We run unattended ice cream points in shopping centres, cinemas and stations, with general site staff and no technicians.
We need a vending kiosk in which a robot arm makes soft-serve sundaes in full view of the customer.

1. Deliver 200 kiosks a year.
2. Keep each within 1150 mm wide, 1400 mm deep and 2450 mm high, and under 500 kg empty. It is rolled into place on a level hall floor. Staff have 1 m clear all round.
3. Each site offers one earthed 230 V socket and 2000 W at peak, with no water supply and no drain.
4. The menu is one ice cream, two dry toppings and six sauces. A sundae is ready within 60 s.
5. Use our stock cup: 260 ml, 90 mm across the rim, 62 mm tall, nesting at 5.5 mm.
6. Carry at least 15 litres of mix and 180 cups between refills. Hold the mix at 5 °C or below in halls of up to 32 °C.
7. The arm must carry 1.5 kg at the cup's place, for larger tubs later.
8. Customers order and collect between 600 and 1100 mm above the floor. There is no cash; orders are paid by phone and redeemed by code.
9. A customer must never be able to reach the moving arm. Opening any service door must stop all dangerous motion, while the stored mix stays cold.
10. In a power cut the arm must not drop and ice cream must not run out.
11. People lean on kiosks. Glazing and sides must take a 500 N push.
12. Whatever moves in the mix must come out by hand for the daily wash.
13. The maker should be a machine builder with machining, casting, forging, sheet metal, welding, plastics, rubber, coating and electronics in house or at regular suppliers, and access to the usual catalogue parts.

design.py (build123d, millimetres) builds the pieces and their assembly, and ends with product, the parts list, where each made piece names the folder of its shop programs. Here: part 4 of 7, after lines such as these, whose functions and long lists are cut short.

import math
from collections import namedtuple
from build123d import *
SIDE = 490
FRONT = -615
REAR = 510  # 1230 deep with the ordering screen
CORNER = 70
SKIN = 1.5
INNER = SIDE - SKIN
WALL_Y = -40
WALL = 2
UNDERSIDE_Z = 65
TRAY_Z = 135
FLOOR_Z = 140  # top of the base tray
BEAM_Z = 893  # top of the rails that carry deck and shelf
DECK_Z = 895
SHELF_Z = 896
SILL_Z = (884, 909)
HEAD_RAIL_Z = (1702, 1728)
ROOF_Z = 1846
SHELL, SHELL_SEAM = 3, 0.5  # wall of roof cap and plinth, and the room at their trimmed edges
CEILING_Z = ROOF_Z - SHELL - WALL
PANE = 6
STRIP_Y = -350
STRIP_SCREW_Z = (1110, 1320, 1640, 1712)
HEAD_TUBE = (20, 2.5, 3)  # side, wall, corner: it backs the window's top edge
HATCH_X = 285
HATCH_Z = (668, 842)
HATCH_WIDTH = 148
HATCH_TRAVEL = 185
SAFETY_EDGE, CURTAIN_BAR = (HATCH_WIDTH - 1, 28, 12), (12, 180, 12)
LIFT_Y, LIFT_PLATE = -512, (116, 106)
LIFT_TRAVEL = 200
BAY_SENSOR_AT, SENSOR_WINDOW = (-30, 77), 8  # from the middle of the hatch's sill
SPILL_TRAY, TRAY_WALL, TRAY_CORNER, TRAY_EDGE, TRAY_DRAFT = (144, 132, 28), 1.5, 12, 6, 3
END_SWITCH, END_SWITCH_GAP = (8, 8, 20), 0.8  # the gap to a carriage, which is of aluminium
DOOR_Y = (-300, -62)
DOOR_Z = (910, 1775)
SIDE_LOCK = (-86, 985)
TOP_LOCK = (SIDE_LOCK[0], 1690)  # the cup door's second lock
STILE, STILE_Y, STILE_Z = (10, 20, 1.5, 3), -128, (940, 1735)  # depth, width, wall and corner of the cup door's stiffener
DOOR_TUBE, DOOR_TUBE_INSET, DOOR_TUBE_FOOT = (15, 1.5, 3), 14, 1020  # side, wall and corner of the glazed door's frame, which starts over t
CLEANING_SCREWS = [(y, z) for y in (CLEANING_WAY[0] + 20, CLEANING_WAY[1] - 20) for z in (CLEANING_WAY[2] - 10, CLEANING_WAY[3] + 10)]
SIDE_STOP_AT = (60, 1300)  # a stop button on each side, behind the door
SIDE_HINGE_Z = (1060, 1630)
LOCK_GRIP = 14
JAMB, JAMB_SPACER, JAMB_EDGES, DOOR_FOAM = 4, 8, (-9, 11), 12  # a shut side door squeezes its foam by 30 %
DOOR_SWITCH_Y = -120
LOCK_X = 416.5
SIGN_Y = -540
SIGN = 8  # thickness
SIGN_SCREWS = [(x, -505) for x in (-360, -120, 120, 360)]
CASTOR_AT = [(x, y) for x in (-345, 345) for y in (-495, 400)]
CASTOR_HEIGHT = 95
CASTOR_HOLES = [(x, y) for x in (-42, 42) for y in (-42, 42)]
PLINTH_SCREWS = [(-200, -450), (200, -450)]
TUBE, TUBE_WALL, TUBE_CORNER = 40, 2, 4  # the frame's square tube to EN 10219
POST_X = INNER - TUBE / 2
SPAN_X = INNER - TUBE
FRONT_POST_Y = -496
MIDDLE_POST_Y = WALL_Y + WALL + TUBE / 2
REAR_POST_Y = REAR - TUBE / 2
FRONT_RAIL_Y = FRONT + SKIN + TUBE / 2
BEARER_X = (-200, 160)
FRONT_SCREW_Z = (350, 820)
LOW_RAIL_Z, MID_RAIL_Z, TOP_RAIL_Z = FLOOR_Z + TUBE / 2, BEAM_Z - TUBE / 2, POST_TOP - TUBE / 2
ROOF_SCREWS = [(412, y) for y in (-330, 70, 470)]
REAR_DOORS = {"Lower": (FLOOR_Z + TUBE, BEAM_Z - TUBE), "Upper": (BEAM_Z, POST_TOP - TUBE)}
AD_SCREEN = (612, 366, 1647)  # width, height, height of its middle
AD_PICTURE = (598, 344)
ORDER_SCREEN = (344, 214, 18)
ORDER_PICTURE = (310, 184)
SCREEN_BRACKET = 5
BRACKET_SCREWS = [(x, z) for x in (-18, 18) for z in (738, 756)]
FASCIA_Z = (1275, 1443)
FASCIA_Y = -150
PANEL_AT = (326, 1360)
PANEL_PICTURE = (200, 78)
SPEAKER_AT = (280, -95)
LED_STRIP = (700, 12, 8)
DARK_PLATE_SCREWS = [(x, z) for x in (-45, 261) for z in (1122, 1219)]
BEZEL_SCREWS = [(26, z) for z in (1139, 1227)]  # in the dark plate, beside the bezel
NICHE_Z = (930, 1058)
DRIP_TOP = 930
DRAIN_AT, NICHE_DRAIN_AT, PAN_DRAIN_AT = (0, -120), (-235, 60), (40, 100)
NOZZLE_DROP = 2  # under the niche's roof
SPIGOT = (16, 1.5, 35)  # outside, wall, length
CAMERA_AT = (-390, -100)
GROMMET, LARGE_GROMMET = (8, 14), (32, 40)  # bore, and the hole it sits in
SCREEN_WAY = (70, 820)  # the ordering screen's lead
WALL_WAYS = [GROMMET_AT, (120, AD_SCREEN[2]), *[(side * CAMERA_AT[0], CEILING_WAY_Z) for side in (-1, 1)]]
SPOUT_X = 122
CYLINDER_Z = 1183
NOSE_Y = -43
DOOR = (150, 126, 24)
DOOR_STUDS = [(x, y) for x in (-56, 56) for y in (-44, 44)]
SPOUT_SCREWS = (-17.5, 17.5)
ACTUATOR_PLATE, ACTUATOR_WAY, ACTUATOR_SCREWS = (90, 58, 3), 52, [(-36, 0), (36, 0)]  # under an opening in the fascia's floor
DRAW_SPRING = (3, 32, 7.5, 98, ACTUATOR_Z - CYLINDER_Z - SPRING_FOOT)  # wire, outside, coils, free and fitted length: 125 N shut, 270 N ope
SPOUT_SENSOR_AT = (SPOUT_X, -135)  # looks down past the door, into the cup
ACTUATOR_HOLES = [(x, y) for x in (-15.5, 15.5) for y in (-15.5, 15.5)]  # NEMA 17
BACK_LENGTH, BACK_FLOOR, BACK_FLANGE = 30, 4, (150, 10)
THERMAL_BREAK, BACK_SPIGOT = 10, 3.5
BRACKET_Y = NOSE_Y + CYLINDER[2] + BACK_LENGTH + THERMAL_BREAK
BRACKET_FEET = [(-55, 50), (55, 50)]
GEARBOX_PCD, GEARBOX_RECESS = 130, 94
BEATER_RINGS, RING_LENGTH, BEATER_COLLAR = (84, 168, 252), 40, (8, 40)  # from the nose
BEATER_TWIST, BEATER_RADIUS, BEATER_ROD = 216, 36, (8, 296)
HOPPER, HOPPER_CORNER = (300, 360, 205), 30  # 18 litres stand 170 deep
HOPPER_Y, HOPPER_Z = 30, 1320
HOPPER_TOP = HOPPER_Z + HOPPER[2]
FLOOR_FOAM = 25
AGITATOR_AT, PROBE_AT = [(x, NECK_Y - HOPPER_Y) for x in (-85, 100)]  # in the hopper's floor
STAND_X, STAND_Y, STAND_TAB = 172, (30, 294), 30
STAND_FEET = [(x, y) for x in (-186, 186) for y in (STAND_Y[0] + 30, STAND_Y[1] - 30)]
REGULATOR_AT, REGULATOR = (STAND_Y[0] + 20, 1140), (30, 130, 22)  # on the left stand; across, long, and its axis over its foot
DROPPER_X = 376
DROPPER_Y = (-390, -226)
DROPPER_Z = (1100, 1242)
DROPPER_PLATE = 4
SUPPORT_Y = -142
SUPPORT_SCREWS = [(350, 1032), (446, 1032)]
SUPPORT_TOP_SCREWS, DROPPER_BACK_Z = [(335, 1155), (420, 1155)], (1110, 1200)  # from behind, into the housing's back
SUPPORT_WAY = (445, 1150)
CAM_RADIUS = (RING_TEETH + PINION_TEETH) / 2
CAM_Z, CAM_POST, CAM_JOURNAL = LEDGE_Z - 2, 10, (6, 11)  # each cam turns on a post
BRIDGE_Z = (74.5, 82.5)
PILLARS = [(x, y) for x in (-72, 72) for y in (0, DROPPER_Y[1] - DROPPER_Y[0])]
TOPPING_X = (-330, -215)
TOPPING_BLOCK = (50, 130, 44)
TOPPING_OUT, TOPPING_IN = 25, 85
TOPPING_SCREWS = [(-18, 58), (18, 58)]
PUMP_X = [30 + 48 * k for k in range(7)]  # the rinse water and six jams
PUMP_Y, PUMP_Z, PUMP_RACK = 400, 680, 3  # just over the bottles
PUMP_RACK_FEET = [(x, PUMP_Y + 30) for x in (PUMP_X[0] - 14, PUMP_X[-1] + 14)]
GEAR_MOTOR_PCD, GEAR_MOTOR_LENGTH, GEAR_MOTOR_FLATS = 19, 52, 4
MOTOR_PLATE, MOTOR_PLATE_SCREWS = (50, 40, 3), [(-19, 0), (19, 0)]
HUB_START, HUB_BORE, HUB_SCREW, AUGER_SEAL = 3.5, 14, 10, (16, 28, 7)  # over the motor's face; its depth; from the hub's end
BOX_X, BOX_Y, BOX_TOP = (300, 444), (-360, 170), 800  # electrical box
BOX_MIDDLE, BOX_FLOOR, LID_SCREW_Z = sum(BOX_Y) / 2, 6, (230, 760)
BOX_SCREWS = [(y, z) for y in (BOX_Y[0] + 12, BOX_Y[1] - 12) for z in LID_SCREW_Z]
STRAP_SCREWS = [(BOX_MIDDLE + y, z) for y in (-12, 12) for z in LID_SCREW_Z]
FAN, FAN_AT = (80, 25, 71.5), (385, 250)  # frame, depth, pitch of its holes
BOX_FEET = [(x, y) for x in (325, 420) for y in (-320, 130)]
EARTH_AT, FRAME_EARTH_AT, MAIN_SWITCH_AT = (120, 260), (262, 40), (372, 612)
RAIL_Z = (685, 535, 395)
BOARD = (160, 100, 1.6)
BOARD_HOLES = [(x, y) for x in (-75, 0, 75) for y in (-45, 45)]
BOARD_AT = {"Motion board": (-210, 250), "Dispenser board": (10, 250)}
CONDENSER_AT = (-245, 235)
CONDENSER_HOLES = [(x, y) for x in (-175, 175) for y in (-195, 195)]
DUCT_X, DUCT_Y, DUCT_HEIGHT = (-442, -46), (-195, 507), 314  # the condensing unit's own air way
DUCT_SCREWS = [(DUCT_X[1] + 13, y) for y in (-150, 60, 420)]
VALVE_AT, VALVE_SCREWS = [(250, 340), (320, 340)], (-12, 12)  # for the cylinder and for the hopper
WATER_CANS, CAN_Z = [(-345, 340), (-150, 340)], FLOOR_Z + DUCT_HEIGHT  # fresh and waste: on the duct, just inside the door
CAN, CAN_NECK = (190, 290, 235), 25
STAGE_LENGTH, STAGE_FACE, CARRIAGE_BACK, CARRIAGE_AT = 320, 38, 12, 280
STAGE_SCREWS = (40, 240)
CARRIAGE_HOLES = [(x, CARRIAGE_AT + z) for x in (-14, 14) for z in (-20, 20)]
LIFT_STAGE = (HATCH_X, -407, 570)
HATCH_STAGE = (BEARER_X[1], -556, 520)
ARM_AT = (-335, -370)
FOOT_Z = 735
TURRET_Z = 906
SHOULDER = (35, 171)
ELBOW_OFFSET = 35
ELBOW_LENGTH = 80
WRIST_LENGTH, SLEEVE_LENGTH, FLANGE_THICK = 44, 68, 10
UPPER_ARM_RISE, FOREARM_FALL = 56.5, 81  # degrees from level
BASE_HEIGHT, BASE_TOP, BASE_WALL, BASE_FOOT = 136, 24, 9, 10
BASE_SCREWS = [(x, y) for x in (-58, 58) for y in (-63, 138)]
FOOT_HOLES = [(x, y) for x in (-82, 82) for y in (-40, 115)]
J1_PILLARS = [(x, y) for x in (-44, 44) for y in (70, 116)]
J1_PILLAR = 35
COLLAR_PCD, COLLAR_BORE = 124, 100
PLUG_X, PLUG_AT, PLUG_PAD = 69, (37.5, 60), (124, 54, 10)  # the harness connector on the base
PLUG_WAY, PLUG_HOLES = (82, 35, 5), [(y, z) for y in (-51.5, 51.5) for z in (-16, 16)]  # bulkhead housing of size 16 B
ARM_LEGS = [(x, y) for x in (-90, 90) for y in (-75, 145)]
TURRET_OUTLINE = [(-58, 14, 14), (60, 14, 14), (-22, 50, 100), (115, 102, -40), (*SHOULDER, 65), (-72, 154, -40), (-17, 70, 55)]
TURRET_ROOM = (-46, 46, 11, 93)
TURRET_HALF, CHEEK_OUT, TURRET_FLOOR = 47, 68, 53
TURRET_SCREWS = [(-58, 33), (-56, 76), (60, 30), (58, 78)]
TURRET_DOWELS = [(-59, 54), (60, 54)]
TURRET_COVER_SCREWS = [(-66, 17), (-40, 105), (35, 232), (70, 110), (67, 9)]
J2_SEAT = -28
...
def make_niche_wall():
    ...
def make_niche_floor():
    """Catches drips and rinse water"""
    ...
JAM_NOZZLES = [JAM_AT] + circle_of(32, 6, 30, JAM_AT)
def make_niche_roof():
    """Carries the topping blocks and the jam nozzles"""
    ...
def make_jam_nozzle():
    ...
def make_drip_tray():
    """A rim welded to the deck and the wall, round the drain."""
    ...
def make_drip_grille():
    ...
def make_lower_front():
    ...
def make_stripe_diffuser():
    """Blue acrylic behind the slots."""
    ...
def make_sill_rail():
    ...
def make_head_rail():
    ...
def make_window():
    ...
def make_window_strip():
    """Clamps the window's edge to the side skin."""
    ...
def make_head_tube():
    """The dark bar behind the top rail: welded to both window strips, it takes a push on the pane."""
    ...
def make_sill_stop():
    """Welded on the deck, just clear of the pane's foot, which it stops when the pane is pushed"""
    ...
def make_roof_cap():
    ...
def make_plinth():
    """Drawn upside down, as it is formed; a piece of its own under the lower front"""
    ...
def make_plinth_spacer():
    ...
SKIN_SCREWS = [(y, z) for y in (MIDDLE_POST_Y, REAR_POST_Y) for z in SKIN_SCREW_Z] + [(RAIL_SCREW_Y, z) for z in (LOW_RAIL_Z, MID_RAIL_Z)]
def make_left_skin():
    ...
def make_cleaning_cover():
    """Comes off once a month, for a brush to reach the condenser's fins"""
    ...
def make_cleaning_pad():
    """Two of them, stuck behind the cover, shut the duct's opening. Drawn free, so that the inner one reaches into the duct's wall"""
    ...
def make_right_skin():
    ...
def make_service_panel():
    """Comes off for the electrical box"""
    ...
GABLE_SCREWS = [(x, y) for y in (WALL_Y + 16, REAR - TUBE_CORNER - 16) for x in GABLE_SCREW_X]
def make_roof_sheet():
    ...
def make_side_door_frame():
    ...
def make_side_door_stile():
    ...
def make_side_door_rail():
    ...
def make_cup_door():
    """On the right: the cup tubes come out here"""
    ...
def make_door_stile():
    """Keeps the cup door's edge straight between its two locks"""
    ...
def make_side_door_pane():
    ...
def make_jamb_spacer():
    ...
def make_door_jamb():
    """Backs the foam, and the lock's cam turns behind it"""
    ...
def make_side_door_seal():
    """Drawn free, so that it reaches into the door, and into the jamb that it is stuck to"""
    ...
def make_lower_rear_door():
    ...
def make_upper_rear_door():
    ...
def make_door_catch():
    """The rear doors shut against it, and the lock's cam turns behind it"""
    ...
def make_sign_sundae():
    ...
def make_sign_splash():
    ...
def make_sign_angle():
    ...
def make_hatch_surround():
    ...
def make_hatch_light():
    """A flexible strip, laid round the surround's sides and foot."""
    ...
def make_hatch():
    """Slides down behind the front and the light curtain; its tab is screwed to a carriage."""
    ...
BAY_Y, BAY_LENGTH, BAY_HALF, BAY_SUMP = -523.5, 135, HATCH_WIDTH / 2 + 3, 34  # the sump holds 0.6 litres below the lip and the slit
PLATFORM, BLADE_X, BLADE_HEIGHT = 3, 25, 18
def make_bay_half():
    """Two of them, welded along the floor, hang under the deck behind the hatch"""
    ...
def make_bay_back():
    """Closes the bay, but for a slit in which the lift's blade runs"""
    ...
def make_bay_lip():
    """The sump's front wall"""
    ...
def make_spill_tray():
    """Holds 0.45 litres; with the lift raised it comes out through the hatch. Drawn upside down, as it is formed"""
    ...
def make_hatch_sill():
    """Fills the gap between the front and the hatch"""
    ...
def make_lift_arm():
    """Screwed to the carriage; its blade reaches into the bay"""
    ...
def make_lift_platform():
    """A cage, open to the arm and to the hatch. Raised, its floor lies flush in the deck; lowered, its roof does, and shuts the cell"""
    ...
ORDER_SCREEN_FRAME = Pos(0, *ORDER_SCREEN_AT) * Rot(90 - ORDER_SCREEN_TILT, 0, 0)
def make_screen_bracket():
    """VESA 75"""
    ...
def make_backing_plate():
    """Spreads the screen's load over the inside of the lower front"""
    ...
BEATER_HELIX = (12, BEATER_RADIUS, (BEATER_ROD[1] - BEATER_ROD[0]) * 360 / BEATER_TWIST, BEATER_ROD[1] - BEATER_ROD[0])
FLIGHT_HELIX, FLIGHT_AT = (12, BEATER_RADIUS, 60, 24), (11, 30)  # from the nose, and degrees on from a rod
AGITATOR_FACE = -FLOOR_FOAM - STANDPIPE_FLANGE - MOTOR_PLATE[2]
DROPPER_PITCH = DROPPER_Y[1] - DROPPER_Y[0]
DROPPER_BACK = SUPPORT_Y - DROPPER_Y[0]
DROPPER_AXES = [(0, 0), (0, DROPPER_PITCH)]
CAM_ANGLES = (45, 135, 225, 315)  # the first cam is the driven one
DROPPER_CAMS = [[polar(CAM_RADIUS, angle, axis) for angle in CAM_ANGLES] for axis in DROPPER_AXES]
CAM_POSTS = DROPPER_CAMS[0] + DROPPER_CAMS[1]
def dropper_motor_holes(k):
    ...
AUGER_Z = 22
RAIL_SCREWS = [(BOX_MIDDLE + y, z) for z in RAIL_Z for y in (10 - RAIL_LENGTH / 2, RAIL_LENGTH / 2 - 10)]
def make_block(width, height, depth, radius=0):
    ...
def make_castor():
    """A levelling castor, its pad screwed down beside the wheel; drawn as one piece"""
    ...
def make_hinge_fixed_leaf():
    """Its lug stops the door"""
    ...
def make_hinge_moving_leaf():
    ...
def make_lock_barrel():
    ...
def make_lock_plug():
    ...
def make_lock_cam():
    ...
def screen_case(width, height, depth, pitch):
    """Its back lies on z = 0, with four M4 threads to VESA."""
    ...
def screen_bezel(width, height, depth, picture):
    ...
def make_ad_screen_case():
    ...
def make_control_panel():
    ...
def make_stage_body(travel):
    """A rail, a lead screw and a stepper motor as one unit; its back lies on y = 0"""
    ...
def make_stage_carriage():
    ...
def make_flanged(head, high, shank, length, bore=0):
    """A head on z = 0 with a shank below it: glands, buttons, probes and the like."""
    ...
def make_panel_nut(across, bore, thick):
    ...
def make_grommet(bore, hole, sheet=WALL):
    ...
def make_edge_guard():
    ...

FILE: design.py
def make_ring_lug():
    with BuildPart() as lug:
        pad(disc(10) + rect(-2.5, 2.5, 0, 16) - disc(5.3), 0, 1)
        pad(rect(-2.5, 2.5, 8, 16), 1, 5)
    return lug.part


def make_nut():
    """ISO 4032 M5"""
    with BuildPart() as nut:
        pad(hexagon(8) - disc(5), 0, 4.7)
    return nut.part


# ================================================================ places
SIDES = (-1, 1)
WORLD = Location()
OUT = {"+x": Rot(0, 90, 0), "-x": Rot(0, -90, 0), "+y": Rot(-90, 0, 0), "-y": Rot(90, 0, 0), "+z": WORLD, "-z": Rot(180, 0, 0)}


def facing(way, level, points=((0, 0),), frame=WORLD):
    """Places whose z points along way; level is their coordinate along it, the points give the other two."""
    k = "xyz".index(way[1])
    return [frame * Pos(*p[:k], level, *p[k:]) * OUT[way] for p in points]


def on_each(frames, way, level, points=((0, 0),)):
    return [at for frame in frames for at in facing(way, level, points, frame)]


def both_ways(axis, level, points, frame=WORLD):
    return facing("-" + axis, -level, points, frame) + facing("+" + axis, level, points, frame)


def standing(origin, x, z):
    return Plane(origin, x_dir=x, z_dir=z).location


# Frame
CROSS_RAILS = [(FRONT_POST_Y, LOW_RAIL_Z), (REAR_POST_Y, LOW_RAIL_Z)] + [(y, z) for z in (MID_RAIL_Z, TOP_RAIL_Z) for y in (MIDDLE_POST_Y, REAR_POST_Y)]


def posts(*rows):
    return [Pos(side * POST_X, y, FLOOR_Z) * Rot(0, 0, 90 - 90 * side) for y in rows for side in SIDES]


def side_rails(post_y, *heights):
    return [standing((side * POST_X, post_y + TUBE / 2, z), (side, 0, 0), (0, 1, 0)) for z in heights for side in SIDES]


# Doors: left, right, lower rear, upper rear
DOORS = ("left door", "right door", "lower door", "upper door")
REAR_DOOR_Z = [sum(ends) / 2 for ends in REAR_DOORS.values()]
HINGES = [standing((side * SIDE, DOOR_Y[0] + 1, z), (0, 1, 0), (0, 0, -side)) for side in SIDES for z in SIDE_HINGE_Z]
HINGES += [Pos(1 - SPAN_X, REAR, z) for low, high in REAR_DOORS.values() for z in (low + 110, high - 110)]
LOCKS = [standing((side * SIDE, *SIDE_LOCK), (0, 1, 0), (side, 0, 0)) for side in SIDES]
LOCKS += [standing((LOCK_X, REAR, z), (1, 0, 0), (0, 1, 0)) for z in REAR_DOOR_Z]
LOCKS += [standing((SIDE, *TOP_LOCK), (0, 1, 0), (1, 0, 0))]
DOOR_LOCKS = {"left door": {"lock": 1}, "right door": {"lock": 2, "top lock": 5}, "lower door": {"lock": 3}, "upper door": {"lock": 4}}
JAMB_X, SEAL_X = INNER - JAMB_SPACER - JAMB, INNER + 0.8  # the jamb's inner face, the foam's outer
DOOR_SWITCHES = [standing((side * JAMB_X, DOOR_SWITCH_Y, DOOR_Z[1] - 2), (0, 1, 0), (-side, 0, 0)) for side in SIDES]
DOOR_MAGNETS = [standing((side * face, DOOR_SWITCH_Y, DOOR_Z[1] - 20), (0, 1, 0), (-side, 0, 0)) for side, face in zip(SIDES, (INNER - DOOR_TUBE[0], INNER))]
REAR_SWITCH_Z = [z + 150 for z in REAR_DOOR_Z]
DOOR_SWITCHES += [standing((SPAN_X, REAR - 25, z), (0, 0, 1), (-1, 0, 0)) for z in REAR_SWITCH_Z]
DOOR_MAGNETS += [standing((SPAN_X - 26.5, REAR - SKIN, z), (0, 0, 1), (0, -1, 0)) for z in REAR_SWITCH_Z]
HATCH_SWITCH_AT = (-565, 807)  # on the bay's left wall; its magnet rides on the hatch
DOOR_SWITCHES.append(standing((HATCH_X - BAY_HALF, *HATCH_SWITCH_AT), (0, 0, 1), (-1, 0, 0)))
DOOR_MAGNETS.append(standing((HATCH_X - BAY_HALF - 12, HATCH_STAGE[1] - STAGE_FACE, HATCH_SWITCH_AT[1]), (0, 0, 1), (0, 1, 0)))
DOOR_TUBE_X, DOOR_TUBE_IN = DOOR_TUBE[0] / 2 - INNER, DOOR_TUBE_INSET + DOOR_TUBE[0] / 2
DOOR_STILES = facing("+z", DOOR_TUBE_FOOT, [(DOOR_TUBE_X, y) for y in (DOOR_Y[0] + DOOR_TUBE_IN, DOOR_Y[1] - DOOR_TUBE_IN)])
DOOR_RAILS = facing("+y", DOOR_Y[0] + DOOR_TUBE_INSET + DOOR_TUBE[0], [(DOOR_TUBE_X, z) for z in (DOOR_TUBE_FOOT + DOOR_TUBE[0] / 2, DOOR_Z[1] - DOOR_TUBE_IN)])
CURTAIN_X, CURTAIN_Y = HATCH_WIDTH / 2 + CURTAIN_BAR[2], FRONT + SKIN + CURTAIN_BAR[0] / 2  # its beams lie in front of the hatch
CURTAIN = [standing((HATCH_X + side * CURTAIN_X, CURTAIN_Y, sum(HATCH_Z) / 2), (0, 1, 0), (-side, 0, 0)) for side in SIDES]
EDGE_AT = (HATCH_X, FRONT + 2 + SAFETY_EDGE[1] / 2, BEAM_Z - TUBE - SAFETY_EDGE[2])  # under the front rail
LIGHTS = [Pos(0, -480, CEILING_Z) * OUT["-z"], Pos(0, -590, FLOOR_Z)]  # under the ceiling and behind the slots

# Arm, link by link
FOOT = Pos(*ARM_AT, FOOT_Z)
TURRET = Pos(*ARM_AT, TURRET_Z) * OUT["-y"]
UPPER = TURRET * Pos(*SHOULDER) * Rot(0, 0, UPPER_ARM_RISE)
ELBOW = UPPER * Pos(*J3_AT) * Rot(0, 0, -UPPER_ARM_RISE - FOREARM_FALL)
FORE = ELBOW * Pos(ELBOW_LENGTH, ELBOW_OFFSET)
WRIST = FORE * Pos(*J5_AT) * Rot(0, 0, FOREARM_FALL)
SLEEVE = WRIST * Pos(WRIST_LENGTH, 0) * OUT["+x"]
FLANGE = SLEEVE * Pos(0, 0, SLEEVE_LENGTH + SHORT_11.out)
FORK = FLANGE * Pos(0, 0, FLANGE_THICK)
LINKS = ("frame", "turret", "upper arm", "elbow", "forearm", "wrist", "flange")
SEAT = {"J1": Pos(*ARM_AT, J1_SEAT_Z), "J2": TURRET * Pos(*SHOULDER, J2_SEAT), "J3": UPPER * Pos(*J3_AT, -UPPER_HALF),
        "J4": FORE * OUT["+x"], "J5": FORE * Pos(*J5_AT, -FORE_HALF), "J6": SLEEVE * Pos(0, 0, SLEEVE_LENGTH)}
REDUCERS = {**{j: stage.reducer for j, stage in STAGES.items()}, "J6": SHORT_11}
SERVOS = {**{j: stage.servo for j, stage in STAGES.items()}, "J6": SERVO_30}
HOUSING = {**{j: SEAT[j] * Rot(0, 0, stage.angle) for j, stage in STAGES.items()}, "J6": SEAT["J6"]}
OUTPUT = {**SEAT, "J2": UPPER * Pos(0, 0, J2_SEAT), "J3": ELBOW * Pos(0, 0, -UPPER_HALF), "J5": WRIST * Pos(0, 0, -FORE_HALF)}
MOTOR = {j: HOUSING[j] * Pos(centres(s), 0, s.face) * OUT["-z" if s.face > s.middle else "+z"] for j, s in STAGES.items()}
MOTOR["J6"] = SLEEVE * Pos(0, 0, SLEEVE_BULKHEAD)
FLAT_DOWN = Rot(0, 0, -90)  # J6's flat and set screw face the hole under the sleeve
BELT = {j: HOUSING[j] * Pos(0, 0, s.middle) for j, s in STAGES.items()}
PINION = {j: BELT[j] * Pos(centres(s), 0) for j, s in STAGES.items()}
J1_PLATE_Z = J1_SEAT_Z + STAGES["J1"].face - FOOT_Z
SMALL_BEARINGS = [ELBOW * Pos(0, 0, ELBOW_HALF - SMALL_BEARING[2]), WRIST * Pos(0, 0, WRIST_HALF - SMALL_BEARING[2])]
DOWELS = [frame * Pos(*p, z - 8) for frame, points, z in ((TURRET, TURRET_DOWELS, -TURRET_HALF), (TURRET, TURRET_DOWELS, TURRET_HALF), (UPPER, UPPER_DOWELS, 0), (FORE, FORE_DOWELS, FORE_HALF)) for p in points]

# Freezer and dispensers
BARREL = Pos(SPOUT_X, NOSE_Y, CYLINDER_Z) * OUT["+y"]
FREEZER_DOOR = Pos(SPOUT_X, NOSE_Y, CYLINDER_Z) * OUT["-y"]
GEARBOX = BARREL * Pos(0, 0, BRACKET_Y + 5 - NOSE_Y)
SCRAPERS = [BARREL * Pos(0, 0, z) * Rot(0, 0, 360 * (z - BEATER_ROD[0]) / BEATER_HELIX[2] + 90 + 180 * k) for k, z in enumerate(BEATER_RINGS)]
FLIGHTS = [BARREL * Pos(0, 0, FLIGHT_AT[0]) * Rot(0, 0, angle + FLIGHT_AT[1]) for angle in (0, 180)]
VALVES = [standing((DUCT_X[1] - WALL, *at), (0, -1, 0), (-1, 0, 0)) for at in VALVE_AT]
WASTE_CAP = (*WATER_CANS[1], CAN_Z + CAN[2] + CAN_NECK)
DRAW = Pos(*PISTON_AT, CYLINDER_Z)
HOPPER_FLOOR = Pos(SPOUT_X, HOPPER_Y, HOPPER_Z)
HOPPER_FOAMS = [HOPPER_FLOOR * Pos(0, HOPPER[1] / 2) * Rot(0, 0, angle) * Pos(out, 0) for angle, out in zip((180, 0, 270, 90), [HOPPER[0] / 2] * 2 + [HOPPER[1] / 2 + SKIN] * 2)]
REGULATOR_FOOT = standing((SPOUT_X - STAND_X + WALL, *REGULATOR_AT), (0, 0, 1), (1, 0, 0))
ACTUATOR_FOOT = Pos(*PISTON_AT, FASCIA_Z[0] - 3)  # the top of its plate
HOPPER_RIM = Pos(SPOUT_X, HOPPER_Y, HOPPER_TOP)
DROPPER = Pos(DROPPER_X, DROPPER_Y[0], DROPPER_Z[0] + DROPPER_PLATE)
CAMS = [[DROPPER * Pos(*p, CAM_Z) * Rot(0, 0, angle + 180) for p, angle in zip(cams, CAM_ANGLES)] for cams in DROPPER_CAMS]
SENSORS_AT = [(0, 62), (0, DROPPER_PITCH - 62)] + [polar(CAM_RADIUS + 20, CAM_ANGLES[1], axis) for axis in DROPPER_AXES]  # two see the lowest cups, two the gap in a cam's ledge
DROPPER_PLUG_AT = (SUPPORT_WAY[0] - DROPPER_X, DROPPER_BACK - 26)
TOPPINGS = [Pos(x, 0, NICHE_Z[1] + 3) for x in TOPPING_X]
FUNNELS = [at * Pos(0, TOPPING_IN, TOPPING_BLOCK[2]) for at in TOPPINGS]
AUGERS = [at * Pos(0, TOPPING_BLOCK[1] + 3, AUGER_Z) * OUT["-y"] for at in TOPPINGS]
AGITATOR_AXIS = HOPPER_FLOOR * Pos(*AGITATOR_AT) * Rot(0, 0, 90)
AGITATOR = AGITATOR_AXIS * Pos(0, 0, AGITATOR_FACE)
GEAR_MOTORS = [AGITATOR, *AUGERS] + [cams[0] * Pos(0, 0, BRIDGE_Z[1] - CAM_Z) * OUT["-z"] for cams in CAMS]
HUBS = [at * Pos(0, 0, HUB_START) for at in GEAR_MOTORS[:3]]
PUMPS = facing("+y", PUMP_Y + PUMP_RACK, [(x, PUMP_Z) for x in PUMP_X])
LIFT, HATCH = Pos(*LIFT_STAGE), Pos(*HATCH_STAGE)
LOWERED = LIFT * Pos(0, 0, -LIFT_TRAVEL)  # the lift waits down, with the deck shut
CUP_SENSORS = [Pos(*SPOUT_SENSOR_AT, FASCIA_Z[0]), *facing("+y", BAY_Y + BAY_LENGTH / 2 + SKIN, shifted([BAY_SENSOR_AT], HATCH_X, HATCH_Z[0]))]
# They see the carriages at lift down, lift up and hatch open, and the spring's seat with the valve shut
END_SWITCHES = [stage * Pos(x, END_SWITCH_GAP + END_SWITCH[1] / 2 - CARRIAGE_BACK, CARRIAGE_AT + z)
                for stage, x, z in ((LIFT, -18, -29 - LIFT_TRAVEL), (LIFT, -18, 29 - END_SWITCH[2]), (HATCH, 18, -29 - HATCH_TRAVEL))]
END_SWITCHES += facing("+y", -END_SWITCH[2] / 2, [(DRAW_SPRING[1] / 2 + 1 + END_SWITCH[0] / 2, END_SWITCH[0] / 2)], ACTUATOR_FOOT)
AD = Pos(0, WALL_Y, AD_SCREEN[2]) * OUT["-y"]
CONTROL_PANEL = Pos(PANEL_AT[0], FASCIA_Y, PANEL_AT[1]) * OUT["-y"]
STOP_PLATE = Pos(SPAN_X, REAR - 38, 1560)
STOP_BUTTONS = [STOP_PLATE * Pos(-38, WALL, 0) * OUT["+y"], *both_ways("x", SIDE, [SIDE_STOP_AT])]
MAIN_SWITCH, = facing("+y", BOX_Y[1], [MAIN_SWITCH_AT])
SWITCH_NUTS = on_each([STOP_BUTTONS[0], MAIN_SWITCH], "+z", -WALL) + on_each(STOP_BUTTONS[1:], "+z", -SKIN)
EARTHS = [standing((BOX_X[0] + WALL, *EARTH_AT), (0, 1, 0), (1, 0, 0)), Pos(*FRAME_EARTH_AT, FLOOR_Z)]  # on the box and on the frame
BOX_FAN = Pos(FAN_AT[0], BOX_Y[0] + WALL + FAN[1], FAN_AT[1]) * OUT["-y"]

# Units on the rails: row, places along it, and width, height, depth
RAILS = [standing((BOX_X[0] + WALL, BOX_MIDDLE, z), (0, 1, 0), (1, 0, 0)) for z in RAIL_Z]
MODULES = {
    "Servo drive": (0, range(-190, 60, 46), (40, 120, 100)),
    "Brake chopper": (0, (72,), (18, 110, 100)),
    "Stepper driver": (0, (100, 140, 180), (32, 110, 80)),
    "Input module": (0, (213,), (23, 90, 70)),
    "Arm supply": (1, (-160,), (110, 125, 130)),
    "Control supply": (1, (-57,), (85, 125, 125)),
    "Inverter": (1, (26,), (72, 128, 130)),
    "Computer": (1, (97,), (60, 125, 115)),
    "Router": (1, (150,), (35, 110, 90)),
    "Amplifier": (1, (192,), (35, 90, 60)),
    "Safety relay": (2, (-216, -192, -168), (23, 90, 110)),
    "Contactor": (2, (-132, -84), (45, 80, 85)),
    "Breaker": (2, (-50, -30, -10, 10), (18, 85, 70)),
    "Mains filter": (2, (44,), (45, 85, 70)),
    "Residual current device": (2, (87,), (36, 85, 70)),
    "Terminal block": (2, (138,), (60, 60, 45)),
    "Electronic breaker": (2, (193,), (42, 90, 110)),
}
BOARD_STANDOFF = 10
BOARDS = [standing((BOX_X[0] + WALL + BOARD_STANDOFF, *at), (0, 1, 0), (1, 0, 0)) for at in BOARD_AT.values()]


def on_rail(name):
    row, places, _ = MODULES[name]
    return [RAILS[row] * Pos(x, 0) for x in places]


# ================================================================ screws: what each set holds, its size, the body it rides on, its places
CAP, BUTTON, SUNK, SET = "ISO4762 M", "ISO7380 M", "ISO10642 M", "ISO4026 M"
A2, LOCKED = ", stainless", ", thread lock"  # in the food; where they turn or shake
SCREWS = {
    "castors": (CAP + "8x20", "frame", on_each([Pos(*p) for p in CASTOR_AT], "-z", CASTOR_HEIGHT - 5, CASTOR_HOLES)),
    "plinth": (CAP + "6x80", "frame", facing("-z", UNDERSIDE_Z - 1.6, PLINTH_SCREWS)),
    "roof": (BUTTON + "4x8", "frame", facing("+z", CEILING_Z + WALL, GABLE_SCREWS)),
    "side skins": (BUTTON + "4x12", "frame", both_ways("x", SIDE, SKIN_SCREWS)),
    "skin tops": (BUTTON + "4x8", "frame", facing("+z", CEILING_Z + WALL + SKIN, [(side * x, y) for side in SIDES for x, y in ROOF_SCREWS])),
    "window": (BUTTON + "4x12", "frame", both_ways("x", SIDE, [(STRIP_Y, z) for z in STRIP_SCREW_Z])),
    "lower front": (BUTTON + "4x12", "frame", both_ways("x", SIDE, [(FRONT_POST_Y, z) for z in FRONT_SCREW_Z])),
    "cleaning cover": (BUTTON + "4x8", "frame", facing("-x", -SIDE - SKIN, CLEANING_SCREWS)),
    "sign": (BUTTON + "4x10", "frame", facing("+z", ROOF_Z + WALL, SIGN_SCREWS)),
    "ordering screen": (CAP + "4x12", "frame", facing("-z", -SCREEN_BRACKET, square_of(75), ORDER_SCREEN_FRAME)),
    "screen bracket": (CAP + "5x12", "frame", facing("+y", FRONT + SKIN + SCREEN_BRACKET, BRACKET_SCREWS)),
    "ad screen": (BUTTON + "4x8", "frame", facing("-z", -WALL, square_of(100), AD)),
    "lift stage": (CAP + "5x12", "frame", facing("+y", TUBE_WALL, [(0, z) for z in STAGE_SCREWS], LIFT)),
    "hatch stage": (CAP + "5x12", "frame", facing("+y", TUBE_WALL, [(0, z) for z in STAGE_SCREWS], HATCH)),
    "platform": (BUTTON + "4x10", "lift", facing("-y", -STAGE_FACE - PLATFORM, CARRIAGE_HOLES, LOWERED)),
    "hatch": (BUTTON + "4x12", "hatch", facing("-y", -STAGE_FACE - 5, CARRIAGE_HOLES, HATCH)),
    "condensing unit": (CAP + "8x16" + LOCKED, "frame", facing("+z", FLOOR_Z + 4, shifted(CONDENSER_HOLES, *CONDENSER_AT))),
    "duct": (CAP + "5x12", "frame", facing("+z", FLOOR_Z + WALL, DUCT_SCREWS)),

    "valves": (BUTTON + "4x8", "frame", on_each(VALVES, "-z", -WALL, [(u, 0) for u in VALVE_SCREWS])),
    "regulator": (BUTTON + "4x8", "frame", facing("-z", -WALL, [(u, 0) for u in VALVE_SCREWS], REGULATOR_FOOT)),
    "rails": (BUTTON + "4x8", "frame", facing("+x", BOX_X[0] + WALL + 1, RAIL_SCREWS)),
    "boards": (CAP + "3x16", "frame", on_each(BOARDS, "+z", BOARD[2], BOARD_HOLES)),
    "box": (CAP + "6x12", "frame", facing("-z", TRAY_Z, BOX_FEET)),
    "earth": (CAP + "5x12", "frame", facing("-x", BOX_X[0], [EARTH_AT])),
    "frame earth": (CAP + "5x16", "frame", facing("-z", TRAY_Z, [FRAME_EARTH_AT])),
    "fan": (CAP + "4x30", "frame", facing("-z", 0, square_of(FAN[2]), BOX_FAN)),
    "box lid": (BUTTON + "4x8", "frame", facing("+x", BOX_X[1] + SKIN, BOX_SCREWS)),
    "lid strap": (BUTTON + "4x8", "frame", facing("+x", BOX_X[1] + SKIN, STRAP_SCREWS)),
    "stands": (CAP + "5x8", "frame", facing("+z", SHELF_Z + WALL, shifted(STAND_FEET, SPOUT_X, 0))),
    "dark plate": (BUTTON + "6x12", "frame", facing("-y", WALL_Y - WALL, DARK_PLATE_SCREWS)),
    "beside the bezel": (BUTTON + "4x10", "frame", facing("-y", WALL_Y - WALL, BEZEL_SCREWS)),
    "door studs": ("ROD M8x55" + A2, "frame", facing("+z", DOOR[2] + 15, DOOR_STUDS, FREEZER_DOOR)),
    "gearbox bracket": (CAP + "6x12" + LOCKED, "frame", facing("+z", SHELF_Z + 5, shifted(BRACKET_FEET, SPOUT_X, BRACKET_Y))),
    "gearbox": (CAP + "8x35" + A2 + LOCKED, "frame", facing("-z", -5 - THERMAL_BREAK - BACK_FLANGE[1], circle_of(GEARBOX_PCD, 4, 45), GEARBOX)),
    "spout": (CAP + "3x16" + A2, "frame", facing("-z", -DOOR[1] / 2 - 9, [(x, 0) for x in SPOUT_SCREWS], DRAW)),
    "actuator": (CAP + "3x8" + A2, "frame", facing("-z", -ACTUATOR_PLATE[2], ACTUATOR_HOLES, ACTUATOR_FOOT)),
    "actuator plate": (BUTTON + "4x10", "frame", facing("-z", -ACTUATOR_PLATE[2], ACTUATOR_SCREWS, ACTUATOR_FOOT)),
    "agitator plate": (CAP + "4x8" + A2, "frame", facing("-z", 0, MOTOR_PLATE_SCREWS, AGITATOR)),
    "agitator motor": (SUNK + "3x8" + A2, "frame", facing("+z", MOTOR_PLATE[2], circle_of(GEAR_MOTOR_PCD, 2, 90), AGITATOR)),
    "agitator shaft": (SET + "3x4" + LOCKED, "agitator", facing("+x", GEAR_MOTOR_FLATS / 2 + 4, [(0, HUB_SCREW)], HUBS[0])),
    "pump rack": (CAP + "5x12", "frame", facing("-z", BEAM_Z - PUMP_RACK, PUMP_RACK_FEET)),
    "pumps": (CAP + "3x8", "frame", on_each(PUMPS, "+z", 3, [(0, -25), (0, 25)])),
    "topping blocks": (CAP + "4x12", "frame", on_each(TOPPINGS, "-z", -3, TOPPING_SCREWS)),
    "dropper": (BUTTON + "6x12", "frame", facing("-y", SUPPORT_Y - DROPPER_PLATE, SUPPORT_SCREWS)),
    "dropper top": (BUTTON + "6x12", "frame", facing("+y", SUPPORT_Y + 3, SUPPORT_TOP_SCREWS)),
    "cam posts": (SUNK + "4x12", "frame", facing("-z", -DROPPER_PLATE, CAM_POSTS, DROPPER)),
    "dropper motors": (SUNK + "3x12", "frame", facing("-z", BRIDGE_Z[0], dropper_motor_holes(0) + dropper_motor_holes(1), DROPPER)),
    "dropper bridge": (CAP + "4x90", "frame", facing("+z", BRIDGE_Z[1], PILLARS, DROPPER)),
    "foot": (CAP + "8x20" + LOCKED, "frame", facing("-z", -10, FOOT_HOLES, FOOT)),
    "connector": (CAP + "4x12", "frame", facing("+x", PLUG_X + 4, shifted(PLUG_HOLES, *PLUG_AT), FOOT)),
    "base top": (CAP + "6x30" + LOCKED, "frame", facing("+z", BASE_HEIGHT + BASE_TOP - 9, BASE_SCREWS, FOOT)),
    "J1 motor plate": (CAP + "5x50" + LOCKED, "frame", facing("-z", J1_PLATE_Z, J1_PILLARS, FOOT)),
    "collar": (SUNK + "4x16", "frame", facing("+z", DECK_Z + SKIN + 7.5, circle_of(COLLAR_PCD, 4, 45, ARM_AT))),
    "drive cheek": (CAP + "5x20" + LOCKED, "turret", facing("-z", -TURRET_HALF - 11, TURRET_SCREWS, TURRET)),
    "cable cheek": (CAP + "5x20" + LOCKED, "turret", facing("+z", TURRET_HALF + 11, TURRET_SCREWS, TURRET)),
    "upper arm": (CAP + "5x60" + LOCKED, "upper arm", facing("+z", UPPER_FLOOR, UPPER_SCREWS, UPPER)),
    "upper arm hub": (CAP + "5x30" + LOCKED, "upper arm", facing("+z", 20, HUB_SCREWS, UPPER)),
    "J4 bracket": (CAP + "4x10" + LOCKED, "elbow", facing("+z", ELBOW_FLOOR + 3, J4_BRACKET_SCREWS, ELBOW)),
    "elbow lid": (CAP + "3x12" + LOCKED, "elbow", facing("+z", ELBOW_HALF - 4, LID_SCREWS, ELBOW)),
    "forearm cheek": (CAP + "4x16" + LOCKED, "forearm", facing("+z", FORE_HALF + 8, FORE_SCREWS, FORE)),
    "wrist sleeve": (CAP + "3x30" + LOCKED, "wrist", facing("+z", 25, circle_of(SLEEVE_PCD, 4, 45), SLEEVE)),
    "fork": (CAP + "5x8" + LOCKED, "flange", facing("+z", 3, circle_of(TOOL_PCD, 4, 45), FORK)),
    "turret covers": (CAP + "3x8", "turret", both_ways("z", CHEEK_OUT + SCALLOP_FLOOR, on_rim(TURRET_OUTLINE, TURRET_COVER_SCREWS), TURRET)),
    "upper arm covers": (CAP + "3x8", "upper arm", both_ways("z", CHEEK_OUT + SCALLOP_FLOOR, on_rim(UPPER_OUTLINE, UPPER_COVER_SCREWS), UPPER)),
    "forearm covers": (CAP + "3x8", "forearm", both_ways("z", FORE_OUT + SCALLOP_FLOOR, FORE_COVER_SCREWS, FORE)),
}
for k, at in enumerate(AUGERS, 1):
    SCREWS[f"auger motor {k}"] = (SUNK + "3x8" + A2, "frame", facing("+z", MOTOR_PLATE[2], circle_of(GEAR_MOTOR_PCD, 2, 90), at))
    SCREWS[f"auger plate {k}"] = (CAP + "4x12", "frame", facing("-z", 0, MOTOR_PLATE_SCREWS, at))
    SCREWS[f"auger hub {k}"] = (SET + "3x6" + A2 + LOCKED, f"auger {k}", facing("+x", GEAR_MOTOR_FLATS / 2 + 6, [(0, HUB_SCREW)], HUBS[k]))

# For each joint: the wall on its output and that wall's screws, the motor's wall and its screws
JOINT_WALLS = {"J1": (9, "4x16", 4, "4x10"), "J2": (9, "4x16", 6, "4x12"), "J3": (5, "3x10", 6, "4x12"),
               "J4": (7, "3x12", 3, "4x10"), "J5": (5, "3x10", 6, "4x12"), "J6": (5, "3x10", 4, "3x10")}
for (j, (wall, output_size, motor_wall, motor_size)), parent, child in zip(JOINT_WALLS.items(), LINKS, LINKS[1:]):
    r, s = REDUCERS[j], SERVOS[j]
    SCREWS[f"{j} flange"] = (CAP + ("3x16" if r is HOLLOW_20 else "3x12") + LOCKED, parent, facing("+z", r.flange, circle_of(r.pcd, r.screws), HOUSING[j]))
    SCREWS[f"{j} output"] = (CAP + output_size + LOCKED, child, facing("+z", r.out + wall, output_holes(r), OUTPUT[j]))
    SCREWS[f"{j} motor"] = (CAP + motor_size + LOCKED, parent, facing("+z", motor_wall, circle_of(s.pcd, s.screws, 45), MOTOR[j]))
    if j in STAGES:
        SCREWS[f"{j} pinion"] = (SET + "3x4" + LOCKED, f"{j} rotor", facing("+x", flat_of(s.shaft) + 4, frame=PINION[j]))
        if r.bore:
            SCREWS[f"{j} pulley"] = (CAP + "3x16" + LOCKED, f"{j} input", facing("-z", -PULLEY_WIDTH / 2, circle_of(r.in_pcd, 3), BELT[j]))
        else:
            SCREWS[f"{j} pulley"] = (SET + "3x4" + LOCKED, f"{j} input", facing("+x", flat_of(r.in_d) + 4, frame=BELT[j]))
SCREWS["J6 hub"] = (SET + "3x4" + LOCKED, "J6 input", facing("+x", flat_of(SERVO_30.shaft) + 4, [(0, DRIVER_WAY_Z)], SLEEVE * FLAT_DOWN))
SCREWS["J6 plug"] = (BUTTON + "4x6" + A2 + LOCKED, "wrist", facing("-y", -DRIVER_SEAT[1], [(0, DRIVER_WAY_Z)], SLEEVE))

# Sheet too thin to tap takes a nut: for each set of screws the nut, how deep it lies under the head, and the sheets that share them
NUTS = {
    "castors": ("Weld nut M8", 10, [f"Castor stool-{k}" for k in range(1, 5)]),
    "condensing unit": ("Weld nut M8", 9, ["Base tray-1"]),
    "plinth": ("Clinch nut M6", FLOOR_Z - UNDERSIDE_Z + 1.6, ["Base tray-1"]),
    "gearbox bracket": ("Clinch nut M6", 8, ["Shelf-1"]),
    "dropper": ("Clinch nut M6", DROPPER_PLATE + 3, ["Dropper support-1"]),
    "dropper top": ("Clinch nut M6", 6, ["Dropper back-1"]),
    "stands": ("Clinch nut M5", WALL + 3, ["Shelf-1"]),
    "pump rack": ("Clinch nut M5", PUMP_RACK + 3, ["Shelf-1"]),
    "duct": ("Clinch nut M5", WALL + FLOOR_Z - TRAY_Z, ["Base tray-1"]),
    "roof": ("Clinch nut M4", 2 * WALL, ["Rear wall-1", "Rear gable-1"]),
    "skin tops": ("Clinch nut M4", SKIN + WALL, ["Roof sheet-1"]),
    "sign": ("Clinch nut M4", SHELL + 2 * WALL, ["Roof sheet-1"]),
    "rails": ("Clinch nut M4", 1 + WALL, ["Electrical box-1"]),
    "fan": ("Clinch nut M4", FAN[1] + WALL, ["Electrical box-1"]),
    "box lid": ("Clinch nut M4", SKIN + WALL, ["Electrical box-1"]),
    "lid strap": ("Clinch nut M4", SKIN + WALL, ["Lid strap-1"]),
    "cleaning cover": ("Clinch nut M4", 2 * SKIN, ["Left skin-1"]),
    "actuator plate": ("Clinch nut M4", ACTUATOR_PLATE[2] + 3, ["Fascia floor-1"]),
    "boards": ("Clinch nut M3", BOARD[2] + BOARD_STANDOFF + WALL, ["Electrical box-1"]),
    "pumps": ("Clinch nut M3", 3 + PUMP_RACK, ["Pump rack-1"]),
}
RIVET_NUTS = [at * Pos(0, 0, -SKIN) for holds in ("side skins", "lower front") for at in SCREWS[holds][2]]


def nuts_of(kind):
    """Each nut's place and its sheet."""
    return [(at * Pos(0, 0, -deep) * OUT["-z"], sheets[k * len(sheets) // len(SCREWS[holds][2])])
            for holds, (its_kind, deep, sheets) in NUTS.items() if its_kind == kind for k, at in enumerate(SCREWS[holds][2])]


SCREW_KINDS = {"ISO4762": "Cap screw", "ISO7380": "Button screw", "ISO10642": "Countersunk screw", "ISO4026": "Set screw", "ROD": "Stud"}


def screw_name(size):
    return f"{SCREW_KINDS[size.split()[0]]} {size.split(maxsplit=1)[1]}"


def screw_places(size):
    return [at for its_size, _, places in SCREWS.values() if its_size == size for at in places]


def screw_copies(holds):
    """The names of one set's screws: those of a size are numbered through the table."""
    size, _, places = SCREWS[holds]
    earlier = list(SCREWS.values())[:list(SCREWS).index(holds)]
    first = 1 + sum(len(others) for its_size, _, others in earlier if its_size == size)
    return [f"{screw_name(size)}-{first + k}" for k in range(len(places))]


def each(piece, places):
    return [at * piece for at in places]


if __name__ == "__main__":
    assembly = Compound(children=[
        # frame
        Pos(0, 0, TRAY_Z) * make_base_tray(),  # Base tray-1
        *each(make_castor_stool(), facing("+z", CASTOR_HEIGHT, CASTOR_AT)),  # Castor stool
        *each(make_castor(), facing("+z", 0, CASTOR_AT)),  # Castor
        *each(make_tall_post(), posts(MIDDLE_POST_Y, REAR_POST_Y)),  # Tall post
        *each(make_front_post(), posts(FRONT_POST_Y)),  # Front post
        Pos(LIFT_STAGE[0], LIFT_STAGE[1] + TUBE / 2, FLOOR_Z) * make_lift_post(),  # Lift post-1
        Pos(HATCH_STAGE[0], HATCH_STAGE[1] + TUBE / 2, FLOOR_Z) * make_hatch_post(),  # Hatch post-1
        *each(make_cross_rail(), facing("+x", -SPAN_X, CROSS_RAILS)),  # Cross rail
        *each(make_front_side_rail(), side_rails(FRONT_POST_Y, LOW_RAIL_Z, MID_RAIL_Z)),  # Front side rail
        *each(make_rear_side_rail(), side_rails(MIDDLE_POST_Y, LOW_RAIL_Z, MID_RAIL_Z, TOP_RAIL_Z)),  # Rear side rail
        Pos(CORNER - SIDE, FRONT_RAIL_Y, MID_RAIL_Z) * OUT["+x"] * make_front_rail(),  # Front rail-1
        *each(make_deck_bearer(), facing("+y", FRONT_RAIL_Y + TUBE / 2, [(x, MID_RAIL_Z) for x in BEARER_X])),  # Deck bearer
        *each(make_arm_leg(), facing("+z", FLOOR_Z, shifted(ARM_LEGS, *ARM_AT))),  # Arm leg
        FOOT * Pos(0, 0, -10) * make_arm_plate(),  # Arm plate-1
        Pos(0, 0, BEAM_Z) * make_shelf(),  # Shelf-1
        *each(make_edge_guard(), [Pos(0, 0, BEAM_Z) * at for at in SHELF_WAYS]),  # Edge guard
        Pos(0, REAR - TUBE_CORNER) * Rot(0, 0, 180) * make_rear_gable(),  # Rear gable-1
        *each(make_door_catch(), [Pos(SPAN_X, REAR - LOCK_GRIP, z) for z in REAR_DOOR_Z]),  # Door catch
        # serving chamber
        Pos(0, 0, BEAM_Z) * make_deck(),  # Deck-1
        Pos(0, WALL_Y) * make_rear_wall(),  # Rear wall-1
        Pos(0, FASCIA_Y) * make_fascia_front(),  # Fascia front-1
        Pos(0, WALL_Y) * make_fascia_band(),  # Fascia band-1
        Pos(0, 0, FASCIA_Z[0] - 3) * make_fascia_floor(),  # Fascia floor-1
        Pos(0, WALL_Y - WALL) * make_dark_plate(),  # Dark plate-1
        FREEZER_DOOR * Pos(0, 0, -1) * make_door_bezel(),  # Door bezel-1
        Pos(0, 0, SHELF_Z) * make_niche_wall(),  # Niche wall-1
        Pos(0, 0, SHELF_Z) * make_niche_floor(),  # Niche floor-1
        *each(make_drain_spigot(), [Pos(*DRAIN_AT, DECK_Z - SPIGOT[2]), *facing("+z", SHELF_Z + SKIN - SPIGOT[2], [NICHE_DRAIN_AT, PAN_DRAIN_AT])]),  # Drain spigot
        Pos(0, 0, NICHE_Z[1]) * make_niche_roof(),  # Niche roof-1
        *each(make_jam_nozzle(), facing("+z", NICHE_Z[1] - NOZZLE_DROP, JAM_NOZZLES)),  # Jam nozzle
        Pos(0, 0, DECK_Z) * make_drip_tray(),  # Drip tray-1
        Pos(0, 0, DRIP_TOP) * make_drip_grille(),  # Drip grille-1
        AD * make_ad_screen_case(),  # Ad screen-1
        AD * Pos(0, 0, 57) * make_block(*AD_PICTURE, 3),  # Ad screen glass-1
        CONTROL_PANEL * make_control_panel(),  # Control panel-1
        CONTROL_PANEL * Pos(0, 0, 3) * make_block(*PANEL_PICTURE, 1),  # Control panel glass-1
        Pos(*CAMERA_AT, CEILING_Z - 12) * OUT["-z"] * make_flanged(20, 6, 8, 12),  # Camera-1
        Pos(*SPEAKER_AT, FASCIA_Z[0] + 4) * make_flanged(46, 14, 50, 4),  # Loudspeaker-1
        *each(make_grommet(*GROMMET), facing("-y", WALL_Y, WALL_WAYS[:2]) + facing("-y", FRONT, [SCREEN_WAY])),  # Grommet
        *each(make_grommet(*GROMMET), facing("-y", WALL_Y, WALL_WAYS[2:])),  # Ceiling grommet
        Pos(SUPPORT_WAY[0], SUPPORT_Y, SUPPORT_WAY[1]) * OUT["-y"] * make_grommet(*GROMMET, 3),  # Dropper grommet-1
        *each(make_grommet(0, GROMMET[1]), facing("+y", WALL_Y + WALL, SUPPORT_TOP_SCREWS)),  # Blind grommet
        *each(make_block(*LED_STRIP), LIGHTS),  # Light strip
        # skins and sign
        Pos(0, 0, TRAY_Z) * make_lower_front(),  # Lower front-1
        Pos(0, 0, TRAY_Z) * make_stripe_diffuser(),  # Stripe diffuser-1
        Pos(0, 0, TRAY_Z) * Rot(0, 180, 0) * make_plinth(),  # Plinth-1
        *each(make_plinth_spacer(), facing("+z", UNDERSIDE_Z + SHELL, PLINTH_SCREWS)),  # Plinth spacer
        *each(make_tube(18, 5.8, 1.6), facing("-z", UNDERSIDE_Z, PLINTH_SCREWS)),  # Plinth washer
        Pos(0, 0, DECK_Z) * make_window(),  # Window-1
        *each(make_window_strip(), [Pos(side * (INNER - PANE - 2.5), STRIP_Y, DECK_Z) for side in SIDES]),  # Window strip
        Pos(0, 0, SILL_Z[0]) * make_sill_rail(),  # Sill rail-1
        Pos(0, 0, DECK_Z) * make_sill_stop(),  # Sill stop-1
        Pos(0, 0, HEAD_RAIL_Z[1] - 2 - HEAD_TUBE[0] / 2) * make_head_tube(),  # Head tube-1
        Pos(0, 0, HEAD_RAIL_Z[0]) * make_head_rail(),  # Head rail-1
        Pos(0, 0, HEAD_RAIL_Z[1]) * make_roof_cap(),  # Roof cap-1
        Pos(0, 0, CEILING_Z) * make_roof_sheet(),  # Roof sheet-1
        WORLD * make_left_skin(),  # Left skin-1
        Pos(-SIDE - SKIN, 0) * make_cleaning_cover(),  # Cleaning cover-1
        *each(make_cleaning_pad(), [Pos(x - SIDE, 0) for x in (0, FLOOR_FOAM)]),  # Cleaning pad
        WORLD * make_right_skin(),  # Right skin-1
        WORLD * make_service_panel(),  # Service panel-1
        Pos(0, SIGN_Y - SIGN, ROOF_Z) * make_sign_sundae(),  # Sign sundae-1
        Pos(0, SIGN_Y, ROOF_Z) * make_sign_splash(),  # Sign splash-1
        Pos(0, SIGN_Y + SIGN, ROOF_Z) * make_sign_angle(),  # Sign angle-1
        # doors
        Pos(-SIDE, 0) * make_side_door_frame(),  # Side door frame-1
        *each(make_side_door_stile(), DOOR_STILES),  # Side door stile
        *each(make_side_door_rail(), DOOR_RAILS),  # Side door rail
        Pos(-INNER, 0) * make_side_door_pane(),  # Side door pane-1
        Pos(-SEAL_X, 0) * make_side_door_seal(),  # Side door seal-1
        Pos(-INNER, 0) * make_jamb_spacer(),  # Side door spacer-1
        Pos(JAMB_SPACER - INNER, 0) * make_door_jamb(),  # Side door jamb-1
        Pos(INNER, 0) * make_cup_door(),  # Cup door-1
        Pos(INNER - STILE[0] / 2, STILE_Y, STILE_Z[0]) * make_door_stile(),  # Door stile-1
        Pos(SEAL_X - DOOR_FOAM, 0) * make_side_door_seal(),  # Cup door seal-1
        Pos(INNER - JAMB_SPACER, 0) * make_jamb_spacer(),  # Cup door spacer-1
        Pos(JAMB_X, 0) * make_door_jamb(),  # Cup door jamb-1
        standing((0, REAR, REAR_DOOR_Z[0]), (-1, 0, 0), (0, 1, 0)) * make_lower_rear_door(),  # Lower rear door-1
        standing((0, REAR, REAR_DOOR_Z[1]), (-1, 0, 0), (0, 1, 0)) * make_upper_rear_door(),  # Upper rear door-1
        *each(make_hinge_fixed_leaf(), HINGES),  # Hinge fixed leaf
        *each(make_hinge_moving_leaf(), HINGES),  # Hinge moving leaf
        *each(make_lock_barrel(), LOCKS),  # Lock barrel
        *each(make_panel_nut(22, 19, 3), on_each(LOCKS, "+z", -SKIN)),  # Lock nut
        *each(make_lock_plug(), LOCKS),  # Lock plug
        *each(make_lock_cam(), LOCKS),  # Lock cam
        *each(make_block(44, 14, 12), DOOR_SWITCHES),  # Door switch
        *each(make_block(44, 14, 18), DOOR_MAGNETS),  # Door magnet
        # hatch, lift and ordering screen
        Pos(HATCH_X, FRONT) * make_hatch_surround(),  # Hatch surround-1
        Pos(HATCH_X, FRONT) * make_hatch_light(),  # Hatch light-1
        HATCH * Pos(0, -STAGE_FACE) * make_hatch(),  # Hatch-1
        HATCH * make_stage_body(HATCH_TRAVEL),  # Hatch stage-1
        HATCH * make_stage_carriage(),  # Hatch carriage-1
        *each(make_bay_half(), [Pos(HATCH_X, BAY_Y, HATCH_Z[0]) * Rot(0, 0, angle) for angle in (0, 180)]),  # Bay half
        Pos(HATCH_X, BAY_Y + BAY_LENGTH / 2, HATCH_Z[0]) * make_bay_back(),  # Bay back-1

        Pos(HATCH_X, BAY_Y - BAY_LENGTH / 2, HATCH_Z[0]) * make_bay_lip(),  # Bay lip-1
        Pos(HATCH_X, BAY_Y, HATCH_Z[0] - BAY_SUMP + SKIN + SPILL_TRAY[2]) * OUT["-z"] * make_spill_tray(),  # Spill tray-1
        Pos(HATCH_X, FRONT + SKIN, HATCH_Z[0]) * make_hatch_sill(),  # Hatch sill-1
        *each(make_block(*CURTAIN_BAR), CURTAIN),  # Light curtain
        Pos(*EDGE_AT) * make_block(*SAFETY_EDGE),  # Safety edge-1
        LOWERED * Pos(0, -STAGE_FACE) * make_lift_arm(),  # Lift arm-1
        Pos(HATCH_X, LIFT_Y, DECK_Z - LIFT_TRAVEL) * make_lift_platform(),  # Lift platform-1
        LIFT * make_stage_body(LIFT_TRAVEL),  # Lift stage-1
        LOWERED * make_stage_carriage(),  # Lift carriage-1
        *each(make_block(*END_SWITCH), END_SWITCHES),  # End switch
        WORLD * make_screen_bracket(),  # Screen bracket-1
        Pos(0, FRONT + SKIN) * make_backing_plate(),  # Backing plate-1
        ORDER_SCREEN_FRAME * screen_case(*ORDER_SCREEN, 75),  # Ordering screen-1
        ORDER_SCREEN_FRAME * screen_bezel(*ORDER_SCREEN, ORDER_PICTURE),  # Ordering screen bezel-1
        ORDER_SCREEN_FRAME * Pos(0, 0, ORDER_SCREEN[2] - 3) * make_block(*ORDER_PICTURE, 3),  # Ordering screen glass-1
        # arm: links and covers
        FOOT * make_base(),  # Arm base-1
        FOOT * Pos(0, 0, BASE_HEIGHT) * make_base_top(),  # Base top-1
        FOOT * Pos(0, 0, J1_PLATE_Z) * make_j1_motor_plate(),  # J1 motor plate-1
        FOOT * standing((PLUG_X, *PLUG_AT), (0, 1, 0), (1, 0, 0)) * make_harness_connector(),  # Harness connector-1
        *each(make_tube(10, 2.4, J1_PILLAR), facing("+z", J1_PLATE_Z + 4, J1_PILLARS, FOOT)),  # J1 spacer
        Pos(*ARM_AT, DECK_Z) * make_apron(),  # Apron-1
        Pos(*ARM_AT, DECK_Z + SKIN) * make_collar(),  # Collar-1
        TURRET * make_turret_body(),  # Turret body-1
        TURRET * make_turret_drive_cheek(),  # Turret drive cheek-1
        TURRET * make_turret_cable_cheek(),  # Turret cable cheek-1
        TURRET * Pos(0, 0, -CHEEK_OUT) * make_turret_belt_cover(),  # Turret belt cover-1
        TURRET * Pos(0, 0, CHEEK_OUT) * make_turret_cable_cover(),  # Turret cable cover-1
        TURRET * Pos(0, TURRET_ROOM[2]) * OUT["+y"] * make_j1_sleeve(),  # J1 sleeve-1
        TURRET * Pos(0, 100) * OUT["+y"] * make_hole_plug(*TURRET_PLUG),  # Turret plug-1
        UPPER * make_upper_arm_drive_half(),  # Upper arm drive half-1
        UPPER * make_upper_arm_cable_half(),  # Upper arm cable half-1
        UPPER * Pos(0, 0, -CHEEK_OUT) * make_upper_arm_belt_cover(),  # Upper arm belt cover-1
        UPPER * Pos(0, 0, CHEEK_OUT) * make_upper_arm_cable_cover(),  # Upper arm cable cover-1
        ELBOW * make_elbow(),  # Elbow-1
        ELBOW * make_elbow_lid(),  # Elbow lid-1
        ELBOW * make_j4_bracket(),  # J4 bracket-1
        FORE * make_forearm(),  # Forearm-1
        FORE * make_forearm_cheek(),  # Forearm cheek-1
        *each(make_forearm_cover(), both_ways("z", FORE_OUT, [(0, 0)], FORE)),  # Forearm cover
        FORE * Pos(HOLLOW_14.out + 7, 0) * OUT["+x"] * make_j4_sleeve(),  # J4 sleeve-1
